Subject: Robot vacuum cleaner with charging dock

Hello,

We sell floor care online under our own brand and want an entry-price robot vacuum cleaner with a charging dock, 100,000 sets a year. Cost matters a great deal, but returns and parcel damage cost us more than a few extra parts.

It should clean hard floors on its own: sweep along walls and into corners, pick up dust and sand grains to 1 mm, wipe with a damp cloth as it goes, and find its way back to charge. It must hold 0.1 kg of dirt. Our customers have low sofas, so it has to pass under 85 mm, and be no more than 360 mm across without anything that sweeps beyond the body. It should travel at 0.25 m/s or more, cross 10 mm door sills, bevelled or square, and never drive down the stairs.

We stock 14.4 V batteries, so please keep to that voltage. It should run 1.6 hours on a charge, at 20 W on average. The dock stands against a wall on no more than 220 by 170 mm of floor, and takes our 19 V, 0.6 A adapter with its 5.5 x 2.1 mm plug. Robot and dock together should weigh under 2.5 kg.

The set travels by parcel service and must survive a 1 m drop in its carton. Most returns in this class come from hair wound round moving parts and from things put back the wrong way. Customers should be able to clear hair and change worn parts and the battery with one household screwdriver. IEC 60335-2-2 applies, and UN 38.3 for the battery.

The maker is a small-appliance factory with plastics moulding, painting and assembly lines. Its suppliers cover castings, turned and pressed metal, sheet work, rubber, foam, textiles, springs, plating, motors and electronics.

Regards,
Product management

# The design

**What the floor asks of it**

Three cases size the robot: a sofa 85 mm up, a 10 mm sill, and a table leg met at full speed. I plan for 1.8 kg, about 18 N. At 0.3 m/s that carries ½ × 1.8 × 0.3² = 0.08 J into the furniture. The parcel drop loads whatever holds the heavy pieces.

**Round, and no turret**

A D-shaped body reaches corners better. At the 360 mm limit, though, its front corners lie 255 mm from the centre, so it needs 510 mm to turn on the spot. A round body turns almost within its own width and can back out from between chair legs. I choose 320 mm.

A scanning laser would give a map, but a turret some 20 mm high on a 75 mm body breaks the 85 mm limit, and it costs too much for this class. The robot steers by wheel counts, a bumper and infrared sensors instead. It cleans without a map, which is the main concession to price.

**Getting dirt to a narrow mouth**

A driven roller under the body copes better with carpet, but winds up hair and needs another motor. These are hard floors, so I use a plain suction nozzle, 60 by 8.5 mm, and two side brushes. Their axes lie 97 mm off the middle and their tips reach about 85 mm. They sweep from some 12 mm off the centreline to about 20 mm beyond the body, and the nozzle covers the strip between them.

At 5 l/s the air rises in the nozzle at 0.005 / (0.060 × 0.0085) = 9.8 m/s; a 1 mm sand grain needs about 7. A 56 mm impeller at 15,000 rpm has a tip speed of 44 m/s. I estimate 0.9 kPa at that flow, so 4.5 W of air from a 12 W motor. This has to be tested.

Air goes up a chimney into the bin, through a mesh and a pleated filter, and back to the fan. A bin drawn out at the rear would push the fan out of this line, so the bin lifts out at the top under a hinged lid. Below the filter it has about 129 × 73 × 24 mm, less the chimney: 0.2 litres, or 0.1 kg at 0.5 kg/l. A rib in the bay enters a pocket in the bin. The wrong way round, the bin stands 12 mm proud and the lid won't shut.

The filter frame and the bin's cover would also fit turned half round, the frame with its filter over the flap and the cover with its lip across the way to the fan. So a rib under the frame then lands on the chimney and holds it 8 mm up, and one under the cover lands on the frame's grip and holds it 6 mm up. Either way the cover's latches don't hook.

**Fitting the battery**

1.6 hours at 20 W is 32 Wh. Four 18650 cells of 2,600 mAh give 14.4 × 2.6 = 37 Wh. Laid in a flat row they need 65 mm along the robot, but only some 52 mm lie between the bin's bay and the caster's socket. A block two by two, 71 × 37 × 37 mm, fits, with the main board above it. The pack is bought with its protection board and must come with a UN 38.3 report. A rocker switch underneath lets the robot travel switched off.

**Wheels that keep their grip**

Fixed wheels would hang in the air as the nose climbs. Each 62 mm wheel therefore sits on an arm that pivots 54 mm ahead of its axle and drops 18°, or 17 mm. A spring of about 9 N at a 27 mm lever presses the wheel down with 4.5 N. That is less than its share of the weight, so on flat floor the arm rests on its stop and the ride height stays fixed. A switch reports a dropped wheel.

A brushed motor at 6,000 rpm drives through three 4:1 stages, 64:1 in all. The wheel turns at 94 rpm and the robot does 0.30 m/s. Rated torque is 3 mN m × 64 × 0.78 = 0.15 N m; the current limit allows 0.44. That peak puts 26 N on the last mesh. Over 4.2 mm of face at module 0.7 and a form factor of 0.25, the tooth stress is about 35 MPa. Acetal and nylon gears run in turn, on steel pins; the axle has a sintered bronze bush.

Climbing a square 10 mm step, the wheel touches it 47° off the vertical. With about 5.3 N on the wheel this takes 0.12 N m, which the motor has, but also a friction of tan 47° = 1.1, which a smooth floor doesn't give. The chassis front is ramped, ribs carry the nozzle over, and the mop's front edge turns up. Its tip is only 7 mm above the floor, though, and a 10 mm sill would meet it square on. Four ribs just ahead of the mop therefore slope down to 5 mm and lift the body by another 5. The sill then passes under the tip, even with the mop hanging 1 mm low, and pushes the plate up.

**Feeling a hit on the correct side**

A bumper guided straight back would not tell left from right. This one slides 4.5 mm on a peg at the nose and also yaws about it, so each end goes back alone and works its own switch. Its two springs take only about 0.014 J of the 0.08 J; ribs that reach the shell just past full travel take the rest. Behind a dark window three boards find the dock and sense walls. Six sensors in the underside watch for stairs, four ahead of the axle and one behind each drive wheel.

Without the rear two, only the drop switches would act in reverse, when a wheel is already over the edge. They look down 53 mm behind the point where the wheel touches the floor, and on the circle that the wheels follow in a turn on the spot. Read every 20 ms, they let the robot run on 6 mm at 0.3 m/s. With 10.6 N on the wheels and a friction of only 0.25 it brakes at 1.5 m/s², which takes 0.3² / (2 × 1.5) = 30 mm more: 36 mm in all.

**Wiping**

The cloth hangs on a plate that floats 1 mm down and 3 mm up on two clips. One clip is 14 mm wide and the other 10; with equal clips the plate would also fit turned half round, 10 mm too far back. Two soft springs and its weight press it down with about 1.6 N, little enough to leave the wheels their load. There is no tank; the cloth is damped by hand.

**Docking**

Contacts on the bumper would put the charging current through a moving part, and contacts at the rear would make the robot reverse in blind. I put two plated pads in the underside, 70 mm apart, and two sprung humps in the dock's ramp. Three infrared beams from the tower guide the robot. The jack sits in the dock's right end, so that its back can touch the wall. Mains voltage stays in the adapter.

**Making 100,000 sets**

At this number nearly every shape is worth a mould. Shell, chassis and housings are ABS, mostly 2 mm thick with about 1° of draft; where the two mould halves shut on each other, edges lean about 3°. All vent holes run along one direction, so one slide forms them. The bin is clear PC, and the windows are an infrared-passing PC. Gaskets, mesh and cloth are die-cut; contacts are stamped in phosphor bronze and nickel plated. Motors, switches, magnets, filter element and screws are bought.

**Assembly and service**

Wheel, brush and fan units are built on the bench and go into the chassis from above, followed by the main board. Harnesses run along the wheel housings, clear of the bin, with slack at the arms. Then come the bin, the shell with six screws from below, the bumper and its skirt, the battery and its door, and last the brushes and mop.

The customer changes a brush with one screw and the battery with two, and prises out the caster's roller to clear hair. The battery plug is keyed.

**Check against the request**

- Height: met, 75.8 mm over the button's ring against 85.
- Width: met, 323 mm over the bumper's rubber strip against 360.
- Mass: 2.1 kg estimated against 2.5, 0.3 of it the dock; to be weighed.
- Speed: met by calculation, 0.30 m/s against 0.25.
- Voltage: met, 14.4 V.
- Running time: 37 Wh against 32; the 20 W average has to be measured.
- Dirt: 0.2 litres hold 0.1 kg only if the dirt packs to 0.5 kg/l, and fluff is lighter. To be tested, as is sand pick-up.
- Wiping: without a tank the cloth may dry out within the 1.6 hours; how long it stays damp has to be tested.
- Walls and corners: walls met. In a square corner the bristles stop about 13 mm short, so that is missed. Bristles 13 mm longer would reach it; they would also touch the caster and each other and get under the drive wheels, so wear and snagging there have to be tested.
- Sills: bevelled, to be tested. Square 10 mm sills are missed on smooth floors. The tyres need deep cross lugs that hook the sill; their depth and spacing have to be worked out and proved by test. The ribs lift the mop's plate over, but the cloth's soft front edge may still catch, which has to be tested too.
- Stairs: covered, by calculation, in reverse, with 36 mm to stop against 53. Going forward the drive wheels have 59 mm, but the front sensors look only 14 mm ahead of the caster's roller. It drops over the edge and can catch there, so that is missed. These sensors must look at least 36 mm ahead of the roller; how both then fit has to be worked out. Both directions are to be tested, on dark floors too.
- Dock: met for the dock itself, 198 by 153 mm with the jack against 220 by 170. That leaves the plug 22 mm at the side, which suits an angled one; a straight one may stick out further. The buyer has to be asked which the adapter has; for a straight one the jack must sit deeper in the dock. The charger takes up to 0.55 of the adapter's 0.6 A, and the robot's electronics about 0.03 A; whether the beams fit in the rest has to be measured. Finding the way back is to be tested.
- Parcel drop: to be tested. At 50 g the battery pulls with 93 N, half on each of its door's two screw tabs: 47 N × 6 mm on a section of 7 × 2 mm gives about 60 MPa, more than ABS bears. So the carton, which isn't designed yet, must support the door, and keep the lid shut, which only magnets hold.
- Hair and worn parts: met for brushes, caster, filter, cloth and battery. Missed for the drive wheels, which come out only with bumper and shell off. Each wheel unit has to come out downward, on screws from below and with a plug in its lead; how the chassis then carries its pivots has to be worked out.
- Things put back the wrong way: met for the bin, the filter frame, the bin's cover, the mop plate and the battery plug.
- IEC 60335-2-2: to be tested. UN 38.3: by the pack supplier's report.
- Cost: not costed; moulds, bought parts and assembly have to be priced before release.

Four changes are still open, and the model that follows doesn't have them: longer bristles, lugged tyres, wheel units that come out downward and front stair sensors further ahead of the caster. The corners, the square sills, the wheels and the stairs hold up its release.

design.py (build123d, millimetres) builds the pieces and their assembly, and ends with product, the parts list, where each made piece names the folder of its shop programs. Its other words: bodies: what moves as one, the first standing still; joins: how the copies of a body hold; joints: a tree, each at 0 in the pose drawn; stops: copies that meet at the end of a range; couples: gears, screws, belts and cables; followers: pushed along until they touch; rolls: how it runs on the floor; springs: their two ends; cables: drawn only; order: each copy with the way it comes from, and how far; show: about six seconds of the product at work; along: threaded on before the wire is fixed; beside: lies by the product; limbs: a latch, tab or flap that bends as part of its piece; yearly: how many are made in a year; spec: the ratings, loads, sizes and flows of such a product; drives: what moves each axis; tools: tool points with their payload. Part 1 of 4:

FILE: design.py
"""Round robot vacuum cleaner with two side brushes, a top-loading bin and a charging dock. The robot drives toward +y."""

import math
from functools import cache

from build123d import *


WALL = 2
DRAFT, DEEP_DRAFT = 1, 0.6  # the second for tall ribs, bosses and cores
SHUT_DRAFT = 3  # edges along which cavity and core shut on each other
ROOT_R, RIB_R = 1, 0.5  # inside corners between walls, and at the roots of ribs and bosses
SIDES = (-1, 1)  # left, right
CUT = Mode.SUBTRACT

# Outside of the robot
BODY_R = 160
TOP_Z = 75
BELT_Z = 28  # joint of the white shell and the black chassis
BAND_Z = 14  # lower edge of the chassis wall
BAND_R = 159
FLOOR_Z = 12  # underside
CREST_Z = 74.5  # the ridge round the top
GROOVE_R = 151.5
GROOVE_Z = 67.5
DISC_R = 144  # lid and front panel together
DISC_EDGE = 5
DISC_Z = 67.8
SEAM_Y = 71
SEAM_GAP = 1
NOTCH_R = 66  # arch of the finger notch
NOTCH_Z = 72.6
BUTTON_AT = (0, 102)
BUTTON_D = 21
RING_D = 26
GAP_Y = (-5.5, 0.5)  # ends of the rear wall and of the bumper
VENT_SIZES = ((22, 2), (43, 1.6), (47, 1.3))  # up to so many degrees off the middle, the holes are so wide
VENT_ROWS = 7
VENT_COLUMNS = 67
VENT_Z = 36
VENT_RISE = 3.4
VENT_STEP = 1.4  # degrees from hole to hole
WINDOW_Z = (40, 63)
WINDOW_Y = 13.5
WINDOW_T = 1.3
WINDOW_CORNER = 3
STRIP_Z = (29, 38)
STRIP_Y = 16
STRIP_T = 2.5
LUG_ANGLE, LUG_W = 18, 11  # a lug under each side of the skirt

# Screws for plastics: diameter, pilot hole, clearance hole, boss
LARGE, LARGE_PILOT, LARGE_CLEAR, LARGE_BOSS = 2.6, 2.1, 2.9, 5.4
SMALL, SMALL_PILOT, SMALL_CLEAR, SMALL_BOSS = 2.2, 1.8, 2.5, 4.6
PIN_D, PIN_TIGHT, PIN_SNUG, PIN_FREE, PIN_LOOSE = 2, 1.95, 1.98, 2.15, 2.2  # pins and motor shafts: holes that grip in acetal, grip in stiffer plastics, run, and swing freely
BOARD_T = 1.6

# Body behind the bumper and under the lid
FLOOR_TOP = FLOOR_Z + WALL
FRONT_R = 147.5
FRONT_FLOOR_R = 139
NOSE_RAMP = (-14, 142, 18)  # the underside rises to sills and dock contacts as a cone: y of its axis, radius of its foot, slope
LEDGE_Z = 18.3  # the bumper skirt slides under this ledge
DECK_R = 133
DECK_Z = 71
SHELF_Z = 65.3  # the bumper's flange slides on this shelf
SHELL_SCREWS = [(74, 65), (128, -64), (80, -119)]
TOWER_Z = 57
HINGE_X, HINGE_Y, HINGE_Z = 87, 86.5, 70
PANEL_SCREWS = [(HINGE_X - 12.5, 76), (HINGE_X + 12.5, 76), (45, 114)]  # one on each side of a hinge arm, which the panel stops
PANEL_BOSS_Z = 66
HINGE_W, HINGE_DEPTH, HINGE_RIB, HINGE_RIB_PITCH = 14, 6, 1.5, 3.5
HINGE_BOW = HINGE_Y - SEAM_Y + SEAM_GAP / 2
STUB_D, STUB_L = 3, 3
LID_OPEN = 94
MAGNET_AT, MAGNET_D, MAGNET_T = (40, -115), 4, 2  # each pair pulls through the deck with 0.7 N, so 1.7 N at the notch lift the lid
MAGNET_Z = (DECK_Z, DECK_Z - WALL - MAGNET_T)  # in the lid, in the shell
BUTTON_PLAY = (0.7, 0.5)  # the button's flange is free down and up by so much; its switch clicks after 0.25

# The bumper slides on a peg at its nose and yaws about it, so each end goes back by itself: a hit on one side, even on the flank, works that side's switch alone
BUMPER_WALL = 2.5
BUMPER_TRAVEL = 4.5
FLANGE_R = 142
SKIRT_Z = (14, 16, 18)  # lower edge, and the two faces of its flange
BUMPER_BOSS_R, BUMPER_BOSS_Z = 153.5, 49
BRIDGE_R, BRIDGE_W, BRIDGE_LEG = (151.6, 157.1), 12, 1.8  # at the foot of the skirt's bridges
SKIRT_SCREWS = (17, 58, 122, 163)
GUIDE_Y, GUIDE_D = 145.4, 3.6  # the peg at the nose
STOP_AT, STOP_T = (144, 16), 2.4  # the lug that limits each end
BUMPER_YAW = math.degrees(BUMPER_TRAVEL / (2 * STOP_AT[0]))  # with one end back
BUMPER_SWAY = (GUIDE_Y - STOP_AT[1]) * math.radians(BUMPER_YAW)  # the ends then move 2 sideways
KNOCK_RIBS = (10, 51, 76)  # at full travel these meet the shell, and take the blow
SPRING_X, SPRING_Z, SPRING_D = 70, 34, 6
SPRING_Y = (118, 136.5)
SHOULDER, TONGUE_R, TONGUE_W, TONGUE_T = 45, 151, 9, 1.8  # a springy tongue on each shoulder pushes a switch
EYE_Y = (137, 154.5)  # the sensor boards, from the robot's centre
EYE_HALF, EYE_SCREW, EYE_TOP = 24, (19.5, 151.5), 60
EYE_CELLS = ((3.2, 9), (11, 16.5))  # openings on each side of the nose: a dock receiver that looks to its own side, and half of the obstacle sensor
FLANK_ANGLE, FLANK_HALF, FLANK_SCREW = 29, 20, (16.5, 151.8)
FLANK_CELLS = ((-13.2, -7.2), (-4.2, 4.2), (7.2, 13.2))  # openings on each flank: wall sensor, with a dock receiver between its halves

# Gears: module, teeth of the pinion, teeth of the wheel
FIRST, SECOND, THIRD, BRUSH_STAGE = (0.5, 12, 48), (0.6, 12, 48), (0.7, 12, 48), (0.6, 12, 38)
GEAR_SHIFT = 0.3
BACKLASH = 0.1  # modules off each tooth
PLANE_A, PLANE_B, PLANE_C = (2.8, 7.4), (7.8, 11.8), (12.6, 16.2)
CASE_WALL = 1.8
COLLAR_D, COLLAR_H, GATE_R = 3.8, 0.6, 2.7  # the gears run against collars in their cases; their gate scars lie outside these, in the free
MOTOR_PITCH, MOTOR_BOSS, MOTOR_THREAD = 17, 6.2, 4  # face of the 370 and 500 motors

# Wheel units
WHEEL_D, WHEEL_W, RIM_D = 62, 16, 54
TREAD_COUNT, KEY_COUNT, KEY_W = 24, 6, 2.4
AXLE_Y, AXLE_Z, AXLE_D, AXLE_FLATS = -10, WHEEL_D / 2, 8, 6
AXLE_END = (21, 27.5)
BUSH = (AXLE_D, 12, 8)
CASE_X = 94  # face of the wheel motor
WHEEL_OFF = 16  # from there to the wheel
WHEEL_PINS = [sum(m * (a + b) / 2 for m, a, b in (FIRST, SECOND, THIRD)[:n]) for n in (1, 2)]
ARM = WHEEL_PINS[1] + THIRD[0] * (THIRD[1] + THIRD[2]) / 2
PIVOT_Y = AXLE_Y + ARM
ARM_R, ARM_DEPTH = (15.5, 20), 12.6
ARM_SCREWS = [(-10, 0), (ARM + 16.5, 14), (ARM + 16.5, -14)]
ARM_DROP = 18
SLEEVE_D, TRUNNION_D = 28, 8
HORN_R, HORN_W, HORN_T = 27, 8, 3
FINGER_AHEAD, FINGER_D, FINGER_L = 1.8, 3.8, 7
WELL_X, WELL_Y = (92.2, 111, 128.5), (-43, 26, 61.5)
ROOF_Z = 54
HOUSING_SCREWS = [(119, 33.5), (85.5, -20)]
WHEEL_SPRING_D, WHEEL_SPRING_L = 5.5, 52
DROP_SWITCH_X = 108.7

# Side brushes
BRUSH_X, BRUSH_Y, BRUSH_R = 97, 87.5, 86
BRUSH_ANGLE = 14
ARM_Z, ARM_ROOT, ARM_ROOT_D = 13.1, (5.6, 14.5), 3  # a rubber arm leaves the hub level
TUFT_D, TUFT_ROOT, TUFT_GRIP, TUFT_SLOPE = 3, (27, 8.4), 11, 7  # the arm points its tuft at the floor
SLEEVE_T, SLEEVE_HEEL = 1.1, 1.5  # rubber round and behind a tuft
HUB_R, HUB_T = 14, 5  # the hub lies in a recess, and so passes over the dock's ramp
RECESS_R, RECESS_Z = (26, 15.5), 16.2
BRUSH_TOP = 39.5  # face of the brush motor
BRUSH_PITCH = BRUSH_STAGE[0] * (BRUSH_STAGE[1] + BRUSH_STAGE[2]) / 2
BRUSH_PINS = [WHEEL_PINS[0] + n * BRUSH_PITCH for n in range(3)]
BRUSH_CASE_R, BRUSH_DEPTH, BRUSH_PIN_L = (15.8, 14.2), 17, 18
BRUSH_EARS = [(6, 20), (6, -20), (41, 18.5)]
BRUSH_SCREWS = [(-10, 0), (30, 16), (30, -16)]
SPINDLE_D, SPINDLE_FLATS, SPINDLE_Z, SPINDLE_GRIP = 6, 4.6, 14, 4.2
NOSE_D, NOSE_Z, HUB_WEB = 10, 18.9, 1.5

# Caster
CASTER_Y, CASTER_TRAIL, FORK_R = 106, 5, 21
ROLLER_D, ROLLER_W, ROLLER_PIN_L, ROLLER_THROAT = 26, 13.6, 18, 1.6  # roller and pin are prised out of the fork to clear hair
FORK_RIM, SKID_HEEL = 12.5, (3, 4)  # the fork's cheeks are skids, which lift the nose onto a step
JAW_ROOT, JAW_SLIT = 18.5, 1  # a slit in each cheek lets the jaw behind the pin spring
FORK_Z, SOCKET_Z, STEM_Z, STEM_D = 28, 35, 53, 4  # the stem and the fork's thrust face run in a PTFE grease for plastics
STEM_CLIP, STEM_GROOVE = 3.2, (STEM_Z + 0.4, STEM_Z + 1.05)  # groove for a DIN 6799 clip

# Nozzle, bin and filter
# The fan gives 0.9 kPa at 5 l/s; nozzle and flap take 0.25, mesh and filter 0.25, hood and scroll 0.4.
NOZZLE_X, NOZZLE_Y, LIP_Z = 30, (5.5, 14), 7  # the air passes under the lips at 9 m/s and rises at 10; 1 mm sand needs 7
SKID_Y = (-10, 29)  # ribs ahead of and behind the nozzle carry it over sills
SCRAPER_Y, SCRAPER_T = 1.5, 1.5
BIN_WALL = 1.8
BIN_X, BIN_Y = 66.5, (-54.5, 22.5)
BIN_Z, BIN_STEP_Z, BIN_RIM, BIN_TOP, BIN_FLARE = 16, 50, 62, 64, 3.7  # a gasket lies between rim and cover
KEY_X, KEY_Y, KEY_Z = (4, 24), 18.3, 28  # a rib in the bay enters a pocket of the bin; the wrong way round, the bin stands 12 proud
CATCH_X, CATCH_Z = BIN_X + BIN_FLARE + 1.8, BIN_STEP_Z - BIN_WALL  # the cover's latches hook under this edge
BIN_MAGNET_AT, BIN_MAGNET = (50, 13), (8, 2)  # two pairs pull with 10 N against the 3 N of the nozzle's gasket
BIN_MAGNET_Z = (BIN_Z + 0.1, BIN_Z - 2.6)  # in the bin, in the chassis
CHIMNEY_Z, FLAP_Y, FLAP_T, FLAP_OPEN = 38, (4.2, 15.5), 0.5, 60  # about 60 Pa open it
OUTLET_X, OUTLET_Z = 35, 55
BAY_X, BAY_Y, BAY_RIB_Z = 76.5, (-59, 27.2), 39  # the bin's bay in the chassis
FILTER_X, FILTER_Y, FILTER_T, FRAME_Z = 52, (-48, -6), 10, 52
PLEAT_COUNT, MESH_T = 40, 0.3
HANDLE_R, HANDLE_Y, HANDLE_Z = 35, -10, 69
LATCH_Y, LATCH_W, LATCH_PLAY = -16, 14, 0.1
GASKET_T, FAN_GASKET_T, SEAL_W = 3, 4, 3  # soft foam, squeezed by about a third at 5 kPa

# Fan
FAN_Y, FAN_Z, FAN_TOP = -103, 37.5, 53
IMPELLER_D, BLADE_COUNT, EYE_D = 56, 9, 30
SCROLL_R, TONGUE, MOUTH_X = (30.5, 42), 230, -27
FAN_FEET = [(47, -13), (-39, 25)]
FAN_SCREWS = [(33, -33), (41, 11), (-35, 12)]
GROMMET_HOLE, GROMMET_PANEL, GROMMET_LIP = 8, 1.5, 1.8  # 8 x 5 grommet
FAN_SEATS = (FAN_Z - GROMMET_LIP + 0.25, FAN_Z + GROMMET_PANEL + GROMMET_LIP - 0.25)  # ribs and washer squeeze its lips between these
WASHER_T = 0.8
HOOD_Y = -61.2
FOAM_X, FOAM_T, FOAM_Y = -49, 10, (-142, -112)  # it stands off the scroll's mouth, and breaks the jet without choking it

# Battery, boards, sensors and charging pads
PACK = (71, 37, 37)  # four 18650 cells
PACK_Y, PACK_ROOF = 49.5, 52.4
DOOR_SCREW = (43, PACK_Y)
BATTERY_SOCKET, PLUG_WELL = (15, 75, 33), (18, 10)  # in the roof of a shallow well, where a finger reaches it through the bay
SOCKET_SIZE, SOCKET_MOUTH = (10, 6), 7
BOARD_Z = 57.4
BOARD_X, BOARD_Y = (34, 60), (31, 70, 122)
BOARD_SCREWS = [(45.5, 36), (27, 117)]
WING_SOCKETS, BRUSH_SOCKET, FLANK_SOCKET, CHARGE_SOCKET = (37.5, 50, 62.5), 108.5, 97, 78
FRONT_SOCKETS = (-18.2, -7.7, 5.7, 18.2)  # left cliff sensor, bumper switches, bumper board, right cliff sensor
CLIFF_SOCKET = 6.5
CLIFF_AT, CLIFF_Z = ((131, 22), (123.5, 69), (123.5, 111), (131, 158), (122, -31), (122, 211)), 21.1  # the sensors' faces lie 14 over the floor; the last two look down behind the wheels
CLIFF_HOLE, CLIFF_WINDOW = 9.5, (12, 7)
SEPTUM_T, LENS_T = 1.2, 1.1  # the septum keeps the lens's reflection from the receiver
PAD_X, PAD_Y, PAD_SIZE, PAD_T = 35, 94, (16, 20), 0.4
PAD_TAB_Z, PAD_SCREW_Y, PAD_EYE, EYE_HOLE = 14.6, 78, 5, 1.5
POWER_AT, ROCKER_CUT = (105, -88), (13.5, 8.5)  # cut-out of a 15 x 10.5 rocker switch
SWITCH_T, SWITCH_PITCH, SWITCH_HOLE = 6.4, 9.5, 2.35  # 20 x 10 microswitch with lever
SWITCH_HINGE, SWITCH_TIP, SWITCH_TAGS = (-8.6, 7.6), 7, -9.3
SWITCH_PRESSED = 7.8  # at the stops; the lever trips at 8.8 +- 0.8 from the holes, and lets go by 10.4
SWITCH_FREE = SWITCH_PRESSED + BUMPER_TRAVEL * math.sin(math.radians(SHOULDER))  # 11
SWITCH_LEVER = 16
SWITCH_SWING = math.degrees(math.asin((SWITCH_FREE - SWITCH_HINGE[1] - 0.15) / SWITCH_LEVER))
BUMP_SWITCH = (SWITCH_TIP, TONGUE_R - SWITCH_FREE, BRUSH_TOP + 1.2)  # on the brush case, in the shoulder's frame
FINGER_DROPPED = PIVOT_Y + FINGER_AHEAD * math.cos(math.radians(ARM_DROP)) - HORN_R * math.sin(math.radians(ARM_DROP))
DROP_SWITCH = (DROP_SWITCH_X, FINGER_DROPPED - FINGER_D / 2 - SWITCH_PRESSED, ROOF_Z)
TACT_H = 7  # 6 x 6 tactile switch

# Mop
MOP_X, MOP_Y, MOP_Z = 81, (-121, -61), 4
CLOTH_T, CLOTH_EDGE = 3, 3.5
MOP_CLIP, CLIP_W, CLIP_Z = (60, -96), (10, 14), 16.5  # the right clip is wider, so the plate fits only one way round
MOP_FLOAT, MOP_SPRING_AT, MOP_SPRING_D = (-1, 3), (38, -91), 7  # it floats on its clips; two springs and its weight press it down with 1.6 N
MOP_SKI = (7, 3)  # length and rise of its turned-up front edge
LIFT_X, LIFT_FOOT, LIFT_SOLE, LIFT_Z = (25, 65), (-53, -13), (-48, -45), 5  # ribs ahead of the mop lift its edge over sills

# Dock, from the middle of the tower's front
DOCK_AT, DOCK_TURN = (417, 608), -4
DOCK_X, DOCK_BACK, DOCK_FRONT, DOCK_CORNER = 98, 62, -91, 15
DOCK_FOOT, DOCK_DRAFT = 1, 1
DOCK_BAND = (48, 85)
DOCK_TOP = 87.5
RAMP_Z, RAMP_SLOPE, RAMP_EDGE, RAMP_DRAFT = 12.4, 2.3, 4.5, 12
DOCK_NOTCH_R, DOCK_NOTCH_Y = 18.5, -56
CARRIER_W, CARRIER_Y = 20, (-83, -41)
CONTACT_W, CONTACT_H, CONTACT_Y, CONTACT_T = 13, 3.9, -70, 0.3
CARRIER_PIVOT, CARRIER_SWING, CARRIER_SPRING = -44, 4.5, 12
CONTACT_STUDS, STUD_HOLE = [(0, CONTACT_Y - CARRIER_PIVOT + way * 8.8) for way in SIDES], 1.8
DOCK_SCREWS, CAP_SCREW = [(78, 14), (78, 48)], (62, 31)
RAMP_SCREWS, RAMP_SEAT = [(53, -61.5), (22, -34)], 3.6  # these hold the floor on both sides of each contact's spring
DOCK_BOARD, DOCK_BOARD_AT, DOCK_BOARD_SCREW, DOCK_SOCKET = (64, 42), (0, 26, 56), (26, 0), 9
DOCK_FEET = [(62, 48), (72, -68)]
JACK_Z, JACK_HOLE = 28, 8.2  # for the M8 thread of a 5.5 x 2.1 jack
CARRIER_SINK, CARRIER_UNDER = 1.3, 1.7  # pivot under the ramp's skin, and plate over the pivot
BEAM_PITCH, BEAM_H, BEAM_WALL = 11, 10.5, 1.7  # the dock's three emitters and their tunnels
BEAM_Y, MASK_Y, BEAM_SLIT = 7, -20, 1.5  # a mask narrows the middle beam to +-3 degrees, and its ends keep each side beam to its own side


def lean(height, draft=DRAFT):
    return abs(height) * math.tan(math.radians(draft))


def polar(radius, angle):
    return radius * math.cos(math.radians(angle)), radius * math.sin(math.radians(angle))


def pairs(*points):
    """Each point on the left and on the right."""
    return [(side * x, y) for x, y in points for side in SIDES]


def span(middle, size):
    return middle - size / 2, middle + size / 2


def grown(ends, by):
    return min(ends) - by, max(ends) + by


def panel(xs, ys, radius=0, grow=0):
    """A rectangle with round corners, moved outward by grow."""
    xs, ys = grown(xs, grow), grown(ys, grow)
    with BuildSketch() as outline:
        with Locations((sum(xs) / 2, sum(ys) / 2)):
            if radius:
                RectangleRounded(xs[1] - xs[0], ys[1] - ys[0], radius + grow)
            else:
                Rectangle(xs[1] - xs[0], ys[1] - ys[0])
    return outline.sketch


def disc_plan(radius):
    with BuildSketch() as outline:
        Circle(radius)
    return outline.sketch


def level(edges, z):
    """The edges that lie at one height."""
    return edges.filter_by(lambda edge: all(abs((edge @ t).Z - z) < 0.001 for t in (0, 0.5, 1)))


def inside_corners(part):
    """The edges in which two faces meet in a sharp inside corner."""
    faces = {}
    for face in part.faces():
        for edge in face.edges():
            faces.setdefault(edge, []).append(face)

    def hollow(edge):
        middle = edge @ 0.5
        normals = [face.normal_at(middle) for face in faces[edge]]
        return len(normals) == 2 and normals[0].get_angle(normals[1]) > 45 and part.is_inside(middle + (normals[0] - normals[1]) * 0.02)
    return part.edges().filter_by(hollow)


def footed(solid, z, radius):
    """A wall, rib or boss with a radius where it meets the floor at that height."""
    box = solid.bounding_box()
    plane = Plane((box.center().X, box.center().Y, z), z_dir=(0, 0, z - box.center().Z))
    floor = Solid.make_cylinder(box.diagonal, box.size.Z, plane)
    joined = solid + floor
    roots = level(joined.edges(), z).filter_by(lambda edge: (edge @ 0 - plane.origin).length < box.diagonal - 1)
    return joined.fillet(radius, roots).split(plane, Keep.BOTTOM)


def drafted(outline, zs, draft=DRAFT, mode=Mode.ADD, at=(Location(),), ends=(0, 0), root=None):
    """Extrudes outline(0) from the first height to the second, narrowing by the draft. ends: radii round those two faces. root: a floor's height, and the radius there."""
    sections = [outline(grow).moved(Location((0, 0, z))) for grow, z in zip((0, -lean(zs[1] - zs[0], draft)), zs)]
    solid = Solid.make_loft([section.face().outer_wire() for section in sections], ruled=True)
    for z, radius in zip(zs, ends):
        if radius:
            solid = solid.fillet(radius, level(solid.edges(), z))
    if root:
        solid = footed(solid, *root)
    add([solid.moved(place) for place in at], mode=mode)


def block(xs, ys, zs, radius=0, draft=DRAFT, mode=Mode.ADD, at=(Location(),), **rounds):
    """A drafted pad or pocket; its sizes hold at the first height."""
    drafted(lambda grow: panel(xs, ys, radius, grow), zs, draft, mode, at, **rounds)


def posts(points, d, zs, draft=DRAFT, mode=Mode.ADD):
    """Round bosses or cored holes; d holds at the second height, their tip."""
    foot, top = sorted(zs)
    root = d / 2 + lean(top - foot, draft)
    with Locations(*[(x, y, (foot + top) / 2) for x, y in points]):
        if draft:
            Cone(*((root, d / 2) if zs[0] < zs[1] else (d / 2, root)), top - foot, mode=mode)
        else:
            Cylinder(d / 2, top - foot, mode=mode)


def rooted_posts(points, d, zs, draft=DRAFT):
    """Bosses with a radius where they stand on the face at the first height."""
    with BuildPart() as post:
        posts([(0, 0)], d, zs, draft)
    boss = footed(post.solid(), zs[0], RIB_R)
    add([boss.moved(Location(point)) for point in points])


def holes(points, d, zs):
    posts(points, d, zs, 0, CUT)


def seats(points, d, zs, draft=0, mode=CUT):
    """Holes for pins and bushes, with a lead-in at the first height, where d holds."""
    posts(points, d - 2 * lean(zs[1] - zs[0], draft), zs, draft, mode)
    posts(points, d - 2 * lean(0.3, draft), (zs[0], zs[0] + math.copysign(0.3, zs[1] - zs[0])), 45, mode)


def pilots(points, d, zs, mode=CUT):
    """Tapered holes for thread-forming screws."""
    seats(points, d, zs, DEEP_DRAFT, mode)


def round_corner(sketch, corner, size, blend=fillet):
    if size:
        blend(sketch.vertices().sort_by_distance(corner)[0], size)


def turned(*profile, mode=Mode.ADD, blend=fillet):
    """Revolves a profile of (radius, height) corners about z; a third number blends that corner."""
    with BuildSketch(Plane.XZ) as section:
        with BuildLine():
            Polyline(*[corner[:2] for corner in profile], close=True)
        make_face()
        for r, z, size in (corner for corner in profile if len(corner) > 2):
            round_corner(section, (r, z), size, blend)
    revolve(section.sketch, Axis.Z, mode=mode)


def along_x(profile, xs, mode=Mode.ADD):
    """Extrudes a profile of (y, z) corners."""
    with BuildSketch(Plane.YZ.offset(xs[0])) as section:
        with BuildLine():
            Polyline(*profile, close=True)
        make_face()
    extrude(section.sketch, xs[1] - xs[0], dir=(1, 0, 0), mode=mode)


def rod_x(xs, y, z, d, mode=Mode.ADD):
    with Locations((sum(xs) / 2, y, z)):
        Cylinder(d / 2, abs(xs[1] - xs[0]), rotation=(0, 90, 0), mode=mode)


def flats(d, across, zs, mode=Mode.ADD):
    """A drafted round with two flats, which carries torque; its sizes hold at the first height."""
    with BuildPart() as key:
        posts([(0, 0)], d - 2 * lean(zs[1] - zs[0]), zs)
        block(span(0, 2 * d), span(0, across), zs, mode=Mode.INTERSECT)
    add(key.part, mode=mode)


def spun(*angles):
    return [Location((0, 0, 0), (0, 0, angle)) for angle in angles]


def spot(place, x, y):
    """Where a point of a placed unit lies in plan."""
    point = (place * Location((x, y, 0))).position
    return point.X, point.Y


def wheel_place(side):
    """A wheel unit: z along the motor shaft, outward; x along the arm."""
    return Location(Plane((side * CASE_X, PIVOT_Y, AXLE_Z), x_dir=(0, -1, 0), z_dir=(side, 0, 0)))


def brush_place(side):
    """A brush drive: z along the motor shaft, downward; x toward the brush."""
    return Location(Plane((side * (BRUSH_X - BRUSH_PINS[2]), BRUSH_Y, BRUSH_TOP), x_dir=(side, 0, 0), z_dir=(0, 0, -1)))


def cliff_place(radius, angle):
    """A cliff sensor: y points outward."""
    return Location((*polar(radius, angle), 0), (0, 0, angle - 90))


def rim_place(side, angle):
    """At the robot's centre; y points outward, so many degrees ahead of that side."""
    return Location((0, 0, 0), (0, 0, side * (angle - 90)))


FAN_PLACE = Location((0, FAN_Y, 0))
DOCK_PLACE = Location((*DOCK_AT, 0), (0, 0, DOCK_TURN))


# ---------------------------------------------------------------- shell, lid and bumper

def wall_r(z):
    """The white wall's radius: it leans in more and more toward the ridge."""
    return BODY_R - (z - BELT_Z) / 50 - (z - BELT_Z) ** 2 / 900


def wall_arc(z0, z1, inset=0):
    return [(wall_r(z) - inset, z) for z in (z0, (z0 + z1) / 2, z1)]


def rim_form(inner_r):
    """Outside of the white wall, with its ridge and the groove behind it."""
    shoulder = CREST_Z - 0.9
    crest = wall_r(shoulder) - 1.1
    with BuildPart() as form:
        with BuildSketch(Plane.XZ) as section:
            with BuildLine():
                wall = ThreePointArc(*wall_arc(BELT_Z, shoulder))
                ridge = ThreePointArc(wall @ 1, (crest, CREST_Z), (crest - 1, shoulder + 0.3))
                Polyline(ridge @ 1, (GROOVE_R, GROOVE_Z), (inner_r, GROOVE_Z), (inner_r, BELT_Z), wall @ 0)
            make_face()
            round_corner(section, (GROOVE_R, GROOVE_Z), ROOT_R)
        revolve(axis=Axis.Z)
    return form.part


def rim_room(inner_r, wall):
    """The hollow under the wall, which reaches up into the ridge."""
    peak, under = GROOVE_Z + 0.5, GROOVE_Z - WALL
    with BuildPart() as room:
        with BuildSketch(Plane.XZ) as section:
            with BuildLine():
                face = ThreePointArc(*wall_arc(BELT_Z - 1, peak, wall))
                Polyline(face @ 1, (GROOVE_R + 2.3, peak), (GROOVE_R + 1.1, under), (inner_r, under), (inner_r, BELT_Z - 1), face @ 0)
            make_face()
            fillet(section.vertices().group_by(Axis.Y)[-1], RIB_R)
        revolve(axis=Axis.Z)
    return room.part


def shell_form(inset=0):
    """The upper shell as one solid; with an inset, the room in it."""
    foot, far = BELT_Z - bool(inset), BODY_R + 10
    step = lambda z: DECK_R + 0.55 * (DECK_Z - z) - 1.15 * inset
    inner = 0.8 * ROOT_R * bool(inset)
    with BuildPart() as form:
        add(rim_room(DECK_R - 6, inset) if inset else rim_form(DECK_R - 4))
        block((-far, far), (-far, GAP_Y[0] - inset), (foot, TOP_Z + 1), mode=Mode.INTERSECT)
        turned((0, foot), (FRONT_R - inset, foot), (FRONT_R - inset - lean(SHELF_Z - foot), SHELF_Z - inset, inner),
               (step(SHELF_Z - inset), SHELF_Z - inset, ROOT_R + inset), (step(DECK_Z - inset), DECK_Z - inset, inner), (0, DECK_Z - inset))
        if not inset:
            fillet(level(inside_corners(form.part), GROOVE_Z), ROOT_R)
            fillet(inside_corners(form.part).sort_by(SortBy.LENGTH)[-2:], ROOT_R)  # where the rear wall steps in
    return form.part


def vent_pins(mode=CUT, grow=0):
    """Seven staggered rows with rounded ends. All holes run along y, the way of one slide."""
    pins = []
    for row in range(VENT_ROWS):
        count = VENT_COLUMNS - (2 if row in (0, VENT_ROWS - 1) else row % 2)
        z = VENT_Z + row * VENT_RISE
        for column in range(count):
            off = (column - (count - 1) / 2) * VENT_STEP
            x, y = polar(wall_r(z), 270 + off)
            d = next(d for reach, d in VENT_SIZES if abs(off) < reach) + grow
            pins.append(Solid.make_cylinder(d / 2, 3.5 * WALL, Plane((x, y - WALL, z), z_dir=(0, 1, 0))))
    add(pins, mode=mode)


def front_gaps(mode=CUT):
    """Gaps in the shell's front wall for the bumper's springs, switches and boards."""
    head, out = SHELF_Z - WALL - 1, FRONT_R + 3
    gap = lambda xs, y, zs, at=(Location(),): block(xs, (y, out), zs, 0, -SHUT_DRAFT, mode, at)  # sizes hold at the top
    gap(span(0, 2 * EYE_HALF + 5), EYE_Y[0], (head, BELT_Z))
    gap(span(0, 2 * EYE_HALF), FLANGE_R + 1, (SHELF_Z, head - 1))
    gap(span(0, 75), EYE_Y[0] - 2, (head, BELT_Z), [rim_place(side, FLANK_ANGLE + 4.5) for side in SIDES])
    gap(span(0, 2 * FLANK_HALF + 8), FRONT_R - 3, (SHELF_Z, head - 1), [rim_place(side, FLANK_ANGLE) for side in SIDES])
    gap(span(0, SPRING_D + 6), SPRING_Y[0], (SPRING_Z + SPRING_D / 2 + 0.5, BELT_Z), [Location(point) for point in pairs((SPRING_X, 0))])


@cache
def shell_blank():
    """The upper shell without its vent holes."""
    under = DECK_Z - WALL
    with BuildPart() as shell:
        add(shell_form())
        add(shell_form(WALL), mode=CUT)
        # bosses for the chassis screws
        for points, root in ((pairs(SHELL_SCREWS[0]), under), (pairs(*SHELL_SCREWS[1:]), GROOVE_Z - WALL)):
            rooted_posts(points, LARGE_BOSS, (root, TOWER_Z))
            pilots(points, LARGE_PILOT, (TOWER_Z, root))
        # cups for the panel's bosses, and rings for the magnets that hold the lid
        rooted_posts(pairs(*PANEL_SCREWS), LARGE_BOSS + 4, (under, PANEL_BOSS_Z - WALL))
        posts(pairs(*PANEL_SCREWS), LARGE_BOSS + 0.3, (DECK_Z, PANEL_BOSS_Z), 2, CUT)
        holes(pairs(*PANEL_SCREWS), LARGE_CLEAR, (PANEL_BOSS_Z - WALL, PANEL_BOSS_Z))
        posts(pairs(MAGNET_AT), MAGNET_D + 2.6, (under, MAGNET_Z[1]))
        holes(pairs(MAGNET_AT), MAGNET_D + 0.1, (MAGNET_Z[1], under))
        # saddles for the lid's stub pins and slots for its arms
        for side in SIDES:
            x, reach = side * HINGE_X, HINGE_W + 2 * STUB_L + 0.6
            block(span(x, reach + 3.6), span(HINGE_Y, STUB_D + 4), (under, HINGE_Z - STUB_D / 2 - 1.6), 1)
            rod_x(span(x, reach), HINGE_Y, HINGE_Z, STUB_D + 0.2, CUT)
            block(span(x, reach), span(HINGE_Y, STUB_D + 0.2), (HINGE_Z, DECK_Z), draft=0, mode=CUT)
            block(span(x, HINGE_W + 0.6), (HINGE_Y - HINGE_BOW - HINGE_DEPTH - 1.5, HINGE_Y + 3), (DECK_Z, under - 3), mode=CUT)
        # openings for the bin, and for the button's stem and lamp
        block((-BAY_X, BAY_X), BAY_Y, (under, DECK_Z), 6, -30, CUT)
        holes([BUTTON_AT], BUTTON_D - 4, (under, DECK_Z))
        front_gaps()
    return shell.part


def make_upper_shell():
    with BuildPart() as shell:
        add(shell_blank())
        vent_pins()
    return shell.part


def disc_form(inset=0):
    """The top disc with its rounded shoulder; with an inset, the room under it."""
    with BuildPart() as form:
        posts([(0, 0)], 2 * (DISC_R - inset - 0.2), (DISC_Z, TOP_Z - inset), 1.5)
        fillet(form.edges().group_by(Axis.Z)[-1], DISC_EDGE - inset)
    return form.part


def finger_notch():
    with BuildPart() as notch:
        with Locations((0, -DISC_R, NOTCH_Z - NOTCH_R)):
            Cylinder(NOTCH_R, 24, rotation=(90, 0, 0))
    return notch.part


def hinge_places():
    """On the lid's hinge line, in the middle of each arm."""
    return [Location((side * HINGE_X, HINGE_Y - lean(TOP_Z - DISC_Z), HINGE_Z)) for side in SIDES]


def hinge_wedge(mode=Mode.INTERSECT, width=HINGE_W, xs=(0,), draft=SHUT_DRAFT):
    """The drafted flanks of a hinge arm, or of its ribs."""
    block(span(0, width), span(0, 4 * HINGE_BOW), (TOP_Z - WALL - HINGE_Z, -HINGE_BOW - HINGE_DEPTH - 1), 0, draft, mode, [Location((x, 0)) for x in xs])


def hinge_bow(depth):
    """Adds a quarter ring from the lid's edge to a spoke under the hinge line."""
    inner, outer, spoke, rise = HINGE_BOW, HINGE_BOW + depth, 1.6, TOP_Z - WALL - HINGE_Z
    with BuildSketch(Plane.YZ) as bow:
        Circle(outer)
        Circle(inner, mode=CUT)
        Polygon((0, 0), (-outer, 0), (-outer, -outer), (0, -outer), align=None, mode=Mode.INTERSECT)
        Polygon((-inner, 0), (-inner - 0.05, rise), (-outer - depth / 6, rise), (-outer, 0), align=None)
        Polygon((spoke, 0), (-spoke, 0), (-spoke - 0.3, -inner - 1), (-1, -outer + 0.1), (0, -outer), (spoke - 0.35, -outer), align=None)
        Circle(spoke)
    extrude(bow.sketch, HINGE_W, both=True)


def hinge_arm():
    """A ribbed arm that swings round the front panel's rear edge. At its stop it bears the 5 N on the lid that tip the robot."""
    with BuildPart() as ribs:
        hinge_wedge(Mode.ADD, HINGE_RIB, [HINGE_RIB_PITCH * (k - 1.5) for k in range(4)], DEEP_DRAFT)
    with BuildPart() as arm:
        hinge_bow(HINGE_DEPTH)
        add(ribs.part, mode=Mode.INTERSECT)
        with BuildPart():
            hinge_bow(HINGE_RIB)
            hinge_wedge()
        rod_x(span(0, HINGE_W + 2 * STUB_L), 0, 0, STUB_D)
        under = TOP_Z - WALL - HINGE_Z
        block(span(0, 40), (-HINGE_BOW - 26, -HINGE_BOW - 0.5), (under, under - 1.2), 6, 65)  # a foot spreads its load into the lid
    return arm.part


def make_lid():
    far = DISC_R + 10
    with BuildPart() as lid:
        add(disc_form())
        add(disc_form(WALL), mode=CUT)
        block((-far, far), (-far, SEAM_Y - SEAM_GAP / 2), (DISC_Z, TOP_Z), mode=Mode.INTERSECT)
        add(finger_notch(), mode=CUT)
        with Locations(*hinge_places()):
            add(hinge_arm())
        posts(pairs(MAGNET_AT), MAGNET_D + 2.6, (TOP_Z - WALL, DECK_Z))  # the lid rests on these
        holes(pairs(MAGNET_AT), MAGNET_D + 0.1, (DECK_Z, TOP_Z - WALL))
    return lid.part


def make_front_panel():
    far, under = DISC_R + 10, TOP_Z - WALL
    with BuildPart() as front:
        add(disc_form())
        add(disc_form(WALL), mode=CUT)
        block((-far, far), (SEAM_Y + SEAM_GAP / 2, far), (DISC_Z, TOP_Z), mode=Mode.INTERSECT)
        holes([BUTTON_AT], RING_D + 0.2, (under, TOP_Z))
        posts(pairs(*PANEL_SCREWS), LARGE_BOSS, (under, PANEL_BOSS_Z))
        pilots(pairs(*PANEL_SCREWS), LARGE_PILOT, (PANEL_BOSS_Z, under))
        keepers = pairs(*[(HINGE_X + way * (HINGE_W + STUB_L + 0.6) / 2, HINGE_Y) for way in SIDES])
        posts(keepers, 2.2, (under, HINGE_Z + STUB_D / 2 + 0.1))  # these keep the lid's pins down
    return front.part


def button_flange():
    return DECK_Z + BUTTON_PLAY[0], DECK_Z + BUTTON_PLAY[0] + 1.1


def make_button_ring():
    inner, outer, under, ledge = BUTTON_D / 2 + 0.2, RING_D / 2, TOP_Z - WALL, button_flange()[1] + BUTTON_PLAY[1]
    with BuildPart() as ring:
        turned((inner + 1.4, DECK_Z), (outer + 1.6, DECK_Z), (outer + 1.6, under), (outer, under), (outer - 0.05, TOP_Z + 0.8),
               (inner, TOP_Z + 0.8), (inner, ledge), (inner + 1.3, ledge))
        fillet(ring.edges().group_by(Axis.Z)[-1].sort_by(SortBy.RADIUS)[-1], 0.7)
    return ring.part


def make_button():
    flange, top = button_flange(), TOP_Z + 0.6
    with BuildPart() as button:
        posts([(0, 0)], BUTTON_D - 0.1, (flange[1], top))
        fillet(button.edges().group_by(Axis.Z)[-1], 0.6)
        posts([(0, 0)], BUTTON_D + 1.8, flange, 0)  # under the ring
        posts([(0, 0)], BUTTON_D - 3.2, (flange[0], top - 1.6), 2, CUT)
        posts([(0, 0)], 2.6, (top - 1.6, BOARD_Z + BOARD_T + TACT_H))  # stem on the switch
    return button.part


def window_form(gap=0, proud=0):
    """The dark window's band; its recess stands proud, with edges that flare outward."""
    low, high, far = WINDOW_Z[0] + gap, WINDOW_Z[1] - gap, BODY_R + 10
    flare = lean(WINDOW_T + proud, 12) if proud else 0
    with BuildPart() as form:
        with BuildSketch(Plane.XZ):
            with BuildLine():
                back = ThreePointArc(*wall_arc(low, high, WINDOW_T))
                face = ThreePointArc(*wall_arc(low - flare, high + flare, -proud))
                Line(back @ 0, face @ 0)
                Line(back @ 1, face @ 1)
            make_face()
        revolve(axis=Axis.Z)
        extrude(Plane.YZ * panel((WINDOW_Y, far), grown(WINDOW_Z, 0.6), WINDOW_CORNER, -gap), far, both=True, mode=Mode.INTERSECT)
    return form.part


def skirt_screws():
    return [polar(BUMPER_BOSS_R, angle) for angle in SKIRT_SCREWS]


def eye_screws():
    """Those of the board at the nose, then those of the left and the right flank."""
    return pairs(EYE_SCREW) + [spot(rim_place(side, FLANK_ANGLE), *screw) for side in SIDES for screw in pairs(FLANK_SCREW)]


def eye_openings():
    """The holes behind the window through which the sensors look: along y at the nose and along x on the flanks, the ways of three slides."""
    middle, zs = wall_r(EYE_TOP - 5) - BUMPER_WALL + 0.4, (BUMPER_BOSS_Z + 0.2, EYE_TOP)
    with BuildPart() as openings:
        for side in SIDES:
            for x0, x1 in EYE_CELLS:
                block((side * x0, side * x1), (WINDOW_Y, BODY_R + 1), zs, draft=0)
            for cell in FLANK_CELLS:
                block((0, side * (BODY_R + 1)), [spot(rim_place(side, FLANK_ANGLE), x, middle)[1] for x in cell], zs, draft=0)
        add(rim_room(1, BUMPER_WALL + 0.05), mode=CUT)
    return openings.part


def bumper_reach(angle):
    """How far the bumper comes inward at that angle, on a hit from ahead or on its own side."""
    ahead, aside = math.sin(math.radians(angle)), math.cos(math.radians(angle))
    return max(BUMPER_TRAVEL * ahead, BUMPER_TRAVEL / 2 * ahead + GUIDE_Y * math.radians(BUMPER_YAW) * aside)


def end_gussets(depth):
    """Adds the gussets that close the ends of the bumper's ridge."""
    root, under = GROOVE_Z + 0.7, GROOVE_Z - WALL
    with BuildSketch(Plane.XZ.offset(-GAP_Y[1] - WALL)) as gussets:
        Polygon((GROOVE_R - 1.5, under), (wall_r(WINDOW_Z[1]) - 1.5, WINDOW_Z[1] - 1), (wall_r(root) - 1.5, root), (GROOVE_R + 1, root), (GROOVE_R - 1.5, under + 1), align=None)
        mirror(about=Plane.YZ)
    extrude(gussets.sketch, depth, dir=(0, -1, 0))


def end_reliefs(mode=CUT):
    """A shallow scallop inside each end of the bumper, so that the edge there leans enough for the tool to shut on it."""
    radius, height, draft = 10, 20, SHUT_DRAFT + 1
    posts(pairs((BODY_R - BUMPER_WALL + 0.5 - radius, GAP_Y[1])), 2 * (radius - lean(height, draft)), (BELT_Z, BELT_Z + height), draft, mode)


def make_bumper():
    far, under = BODY_R + 10, GROOVE_Z - WALL
    root, tip = GROOVE_Z + 0.7, SPRING_Z - SPRING_D / 2 - 1
    slope, baffle = lean(root - SPRING_Z, DEEP_DRAFT), (BUMPER_BOSS_Z + 0.2, root)
    both = lambda angle: [rim_place(side, angle) for side in SIDES]
    with BuildPart() as bumper:
        add(rim_form(FLANGE_R))
        add(rim_room(FLANGE_R - 1, BUMPER_WALL), mode=CUT)
        end_gussets(2 * WALL)
        block((-far, far), (GAP_Y[1], far), (BELT_Z, TOP_Z), mode=Mode.INTERSECT)
        add(window_form(proud=1), mode=CUT)
        add(eye_openings(), mode=CUT)
        end_reliefs()
        with BuildPart():  # everything from here on lies inside
            block((BUMPER_BOSS_R, BODY_R), span(0, 1.9), (root, BUMPER_BOSS_Z), at=spun(*SKIRT_SCREWS))
            block(span(0, 1.9), (SPRING_Y[1] - slope, far), (root, tip), draft=DEEP_DRAFT, at=[Location(p) for p in pairs(*[(x, 0) for x in span(SPRING_X, SPRING_D - 1)])])
            for angle in KNOCK_RIBS:
                face = FRONT_R - lean(under - BELT_Z) + bumper_reach(angle) + 0.15
                block(span(0, 2.4), (face, far), (root, tip), at=both(angle))
            for side in SIDES:  # the tongues give, if a switch bottoms early
                block(span(-side * 1.5, TONGUE_W), (TONGUE_R, TONGUE_R + TONGUE_T), (BUMP_SWITCH[2] + 0.5, root), 0, -DEEP_DRAFT, at=[rim_place(side, SHOULDER)])
            # baffles keep each sensor from its neighbour's light
            block(span(0, 1.2), (FLANGE_R + BUMPER_TRAVEL + 1.8, far), baffle, 0, -DEEP_DRAFT, at=[Location((x, 0)) for x in (0, *span(0, EYE_CELLS[0][1] + EYE_CELLS[1][0]))])
            block(span(0, 1.2), (FRONT_R + 1.5, far), baffle, 0, -DEEP_DRAFT, at=[place * Location((x, 0)) for place in both(FLANK_ANGLE) for x in span(0, FLANK_CELLS[1][1] + FLANK_CELLS[2][0])])
            posts(skirt_screws() + eye_screws(), SMALL_BOSS - 0.2, (root, BUMPER_BOSS_Z), DEEP_DRAFT)
            turned((FLANGE_R, BELT_Z), (wall_r(BELT_Z) - 1.8, BELT_Z), (wall_r(root) - 1.8, root), (GROOVE_R + 1, root), (GROOVE_R, root - 1), (FLANGE_R, root - 1), mode=Mode.INTERSECT)
            pilots(skirt_screws() + eye_screws(), SMALL_PILOT, (BUMPER_BOSS_Z, under))
    return bumper.part


def make_bumper_window():
    with BuildPart() as window:
        add(window_form(gap=0.1))
    return window.part


def strip_ends(mode=Mode.INTERSECT):
    """The room between the strip's bevelled ends."""
    far = BODY_R + 10
    with BuildSketch(Plane.XY.offset(BELT_Z)) as plan:
        Polygon((-far, far), (-far, STRIP_Y + 12), (-wall_r(STRIP_Z[0]), STRIP_Y), (wall_r(STRIP_Z[0]), STRIP_Y), (far, STRIP_Y + 12), (far, far), align=None)
    extrude(plan.sketch, WINDOW_Z[0] - BELT_Z, taper=SHUT_DRAFT, mode=mode)


def make_bumper_strip():
    with BuildPart() as strip:
        with BuildSketch(Plane.XZ) as section:
            with BuildLine():
                back = ThreePointArc(*wall_arc(*STRIP_Z))
                Polyline(back @ 1, (wall_r(STRIP_Z[1]) + STRIP_T, STRIP_Z[1]), (wall_r(STRIP_Z[0]) + STRIP_T, STRIP_Z[0]), back @ 0)
            make_face()
            fillet(section.vertices().sort_by(Axis.X)[-2:], 1)
        revolve(axis=Axis.Z)
        strip_ends()
    return strip.part


def bridge_rooms(mode=CUT):
    """The rooms under the skirt's bridges, where the screws' heads lie."""
    zs, below = (SKIRT_Z[1], BUMPER_BOSS_Z - WALL), lean(SKIRT_Z[2] - SKIRT_Z[1], SHUT_DRAFT)
    with BuildPart() as room:
        block((BRIDGE_R[0] - 2, BRIDGE_R[1] + below + 0.05), span(0, BRIDGE_W + 2 * (below - BRIDGE_LEG)), zs, 0, SHUT_DRAFT)
        block((FLANGE_R, BAND_R - 2.2), span(0, 2 * BRIDGE_W), zs, 0, DEEP_DRAFT, Mode.INTERSECT)
    add([room.part.moved(turn) for turn in spun(*SKIRT_SCREWS)], mode=mode)


def skirt_inside():
    """The inner face of the skirt's wall, from its top down to the flange."""
    return [(BAND_R - 1.8, BELT_Z), (BAND_R - 2.35, SKIRT_Z[2], ROOT_R)]


def make_bumper_skirt():
    low, under, top = SKIRT_Z
    far, inner = BODY_R + 10, FRONT_FLOOR_R + BUMPER_TRAVEL + 1
    with BuildPart() as skirt:
        turned((BAND_R - 0.6, low), (BAND_R, BELT_Z), *skirt_inside(), (inner - 6, top), (inner - 6, under),
               (BAND_R - 2.1, under), (BAND_R - 2, low))
        with BuildSketch(Plane.XY.offset(low)):  # the flange has a slot for the guide peg, and a notch for each stop lug
            Circle(inner)
            Rectangle(2 * (FRONT_FLOOR_R + 0.7 + BUMPER_SWAY), 2 * (FRONT_FLOOR_R + 0.6 + BUMPER_TRAVEL), mode=Mode.INTERSECT)
            with Locations(*pairs((BRUSH_X, BRUSH_Y + BUMPER_TRAVEL / 2))):
                SlotCenterToCenter(BUMPER_TRAVEL, 2 * HUB_R + 3, rotation=90)
            with Locations((0, GUIDE_Y)):
                SlotCenterToCenter(2 * BUMPER_TRAVEL + 0.4, GUIDE_D + 0.3, rotation=90)
            with Locations((0, STOP_AT[1] + BUMPER_TRAVEL / 2)):
                Rectangle(2 * (STOP_AT[0] + BUMPER_SWAY + 2.5), BUMPER_TRAVEL + STOP_T)
        extrude(amount=top - low, mode=CUT)
        block((-far, far), (GAP_Y[1], far), (BELT_Z, low), mode=Mode.INTERSECT)
        block((BAND_R - 2.05, BAND_R - 0.72), span(0, LUG_W), (low + 0.5, FLOOR_Z), at=spun(LUG_ANGLE, 180 - LUG_ANGLE))
        with BuildPart():  # a rib makes up for the peg's slot
            rib = FRONT_R + BUMPER_TRAVEL + 0.3
            turned((rib, top), (rib + 1.7, top), (rib + 1.55, top + 7), (rib + 0.15, top + 7))
            block(span(0, 50), (0, far), (top, BELT_Z), mode=Mode.INTERSECT)
        # bridges that reach up to the bumper's bosses
        straight = DEEP_DRAFT / SHUT_DRAFT  # their inner side leans less than the other three
        drafted(lambda grow: panel((BRIDGE_R[0] - straight * grow, BRIDGE_R[1] + grow), span(0, BRIDGE_W + 2 * grow)), (top, BUMPER_BOSS_Z), SHUT_DRAFT, at=spun(*SKIRT_SCREWS))
        block((BUMPER_BOSS_R, BAND_R - 1), span(0, BRIDGE_W), (top, BELT_Z), draft=SHUT_DRAFT, at=spun(*SKIRT_SCREWS))
        block((BRIDGE_R[0] - 0.2, BUMPER_BOSS_R), span(0, SMALL_BOSS), (BUMPER_BOSS_Z - WALL, BUMPER_BOSS_Z), at=spun(*SKIRT_SCREWS))  # seats for the screws' heads
        bridge_rooms()
        holes(skirt_screws(), SMALL_CLEAR - 0.1, (BUMPER_BOSS_Z - WALL, BUMPER_BOSS_Z))
    return skirt.part


# ---------------------------------------------------------------- chassis

def nose_ramp(inset=0):
    """Cuts the ramp under the front of the chassis."""
    (y, foot, slope), floor, rise, far = NOSE_RAMP, FLOOR_Z + inset, 4.5, BODY_R + 10
    foot -= lean(inset, slope / 2)
    with BuildPart() as wedge:
        turned((foot - 1 / lean(1, slope), floor - 1), (far, floor - 1), (far, floor + rise), (foot + rise / lean(1, slope), floor + rise))
        block((-far, far), (GAP_Y[1] - y, far), (floor - 2, BELT_Z), draft=0, mode=Mode.INTERSECT)
    add(wedge.part.moved(Location((0, y))), mode=CUT)


def tub_form(inset=0):
    """The chassis bowl as one solid; with an inset, the room in it."""
    far, floor, top = BODY_R + 10, FLOOR_Z + inset, BELT_Z + bool(inset)
    with BuildPart() as form:
        turned((0, floor), (BAND_R - 9 - inset / 5, floor), (BAND_R - 1.2 - inset, BAND_Z + 0.7 * inset), (BAND_R - inset, top), (0, top))
        block((-far, far), (-far, GAP_Y[0] - inset), (top, floor), mode=Mode.INTERSECT, ends=(0, ROOT_R * bool(inset)))
        turned((0, floor), (FRONT_FLOOR_R - inset, floor, ROOT_R * bool(inset)), (FRONT_FLOOR_R + 0.3 - inset, LEDGE_Z + inset, RIB_R),
               (FRONT_R - 0.2 - inset, LEDGE_Z + inset, ROOT_R * bool(inset)), (FRONT_R - inset, top), (0, top), blend=chamfer)
        if inset:
            nose_ramp(inset)
    return form.part

def well_plan(side, grow=0):
    """The opening round a wheel and its arm."""
    inner, arm, wheel = (side * x for x in (WELL_X[0] - grow, WELL_X[1] + grow, WELL_X[2] + grow))
    rear, step, front = WELL_Y[0] - grow, WELL_Y[1] + grow, WELL_Y[2] + grow
    with BuildSketch() as plan:
        with BuildLine():
            FilletPolyline((inner, rear), (wheel, rear), (wheel, step), (arm, step), (arm, front), (inner, front),
                           radius=[2 + grow, 2 + grow, 2 + grow, 4 - grow, 6 + grow, 2 + grow], close=True)
        make_face()
    return plan.sketch


def pivot_seats(side, mode=CUT):
    """The two plain bearings in which a wheel arm swings."""
    rod_x(span(side * WELL_X[0], 8), PIVOT_Y, AXLE_Z, SLEEVE_D + 0.3, mode)
    rod_x(span(side * WELL_X[1], 8), PIVOT_Y, AXLE_Z, TRUNNION_D + 0.3, mode)


def battery_bay(grow=0):
    return panel(span(0, PACK[0] + 3), span(PACK_Y, PACK[1] + 2), 2, grow)


def plug_well(grow=0):
    """At the front of the pack's bay."""
    return panel(span(BATTERY_SOCKET[0], PLUG_WELL[0]), (PACK_Y, PACK_Y + PACK[1] / 2 + 1 + PLUG_WELL[1]), 2, grow)


def pad_pocket(grow=0):
    """The room for a charging pad's tab and screw, behind the pad's middle."""
    return panel(span(0, PAD_SIZE[0] + 0.4), (PAD_SCREW_Y - PAD_Y - 4.3, 1.4 - PAD_SIZE[1] / 2), 0, grow)


def brush_recesses(grow=0):
    """The shallow cones in which the brush hubs turn."""
    with BuildPart() as cone:
        foot = FLOOR_Z + grow / 2
        turned((0, foot), (RECESS_R[0] + 1.3 * grow, foot), (RECESS_R[1] + 0.2 * grow, RECESS_Z + grow), (0, RECESS_Z + grow))
    return [cone.part.moved(Location(point)) for point in pairs((BRUSH_X, BRUSH_Y))]


def skid_rib(ys, foot=SKID_Y, z=LIP_Z):
    """A rib with a ramp at each end; its sole lies between ys."""
    with BuildPart() as skid:
        along_x([(ys[0], z), (ys[1], z), (foot[1], FLOOR_Z), (foot[0], FLOOR_Z)], span(0, 2 * WALL))
        block(span(0, WALL), grown(foot, 1), (FLOOR_Z, z), mode=Mode.INTERSECT, root=(FLOOR_Z, 0.8 * ROOT_R))
    return skid.part


def bin_guide(depth, top):
    """A rib whose face lies on y = 0 at the floor, with a ramp above it that leads the bin in."""
    foot = FLOOR_Z + 1

    def plan(grow):
        half, wall = WALL / 2 + grow, depth - 0.9 - grow
        with BuildSketch() as tee:
            add([panel((-half, half), (-1, depth)), panel((-2.5, 2.5), (wall, depth + 1))])
            for side in SIDES:
                round_corner(tee, (side * half, wall), 0.8 * ROOT_R)
        return tee.sketch

    with BuildPart() as rib:
        along_x([(0, foot), (depth, foot), (depth, top + 2 * depth), (lean(top - foot), top)], span(0, 6))
        drafted(plan, (foot, top + 2 * depth), DEEP_DRAFT, Mode.INTERSECT)
    return rib.part


def cliff_panes(grow=0):
    """The two halves of a cliff sensor's window."""
    return [(grown((side * SEPTUM_T / 2, side * CLIFF_WINDOW[0] / 2), grow), grown(span(0, CLIFF_WINDOW[1]), grow)) for side in SIDES]


def lens_plan(grow=0):
    return panel(span(0, CLIFF_WINDOW[0] + 1.6), span(0, CLIFF_WINDOW[1] + 3), 2, grow)
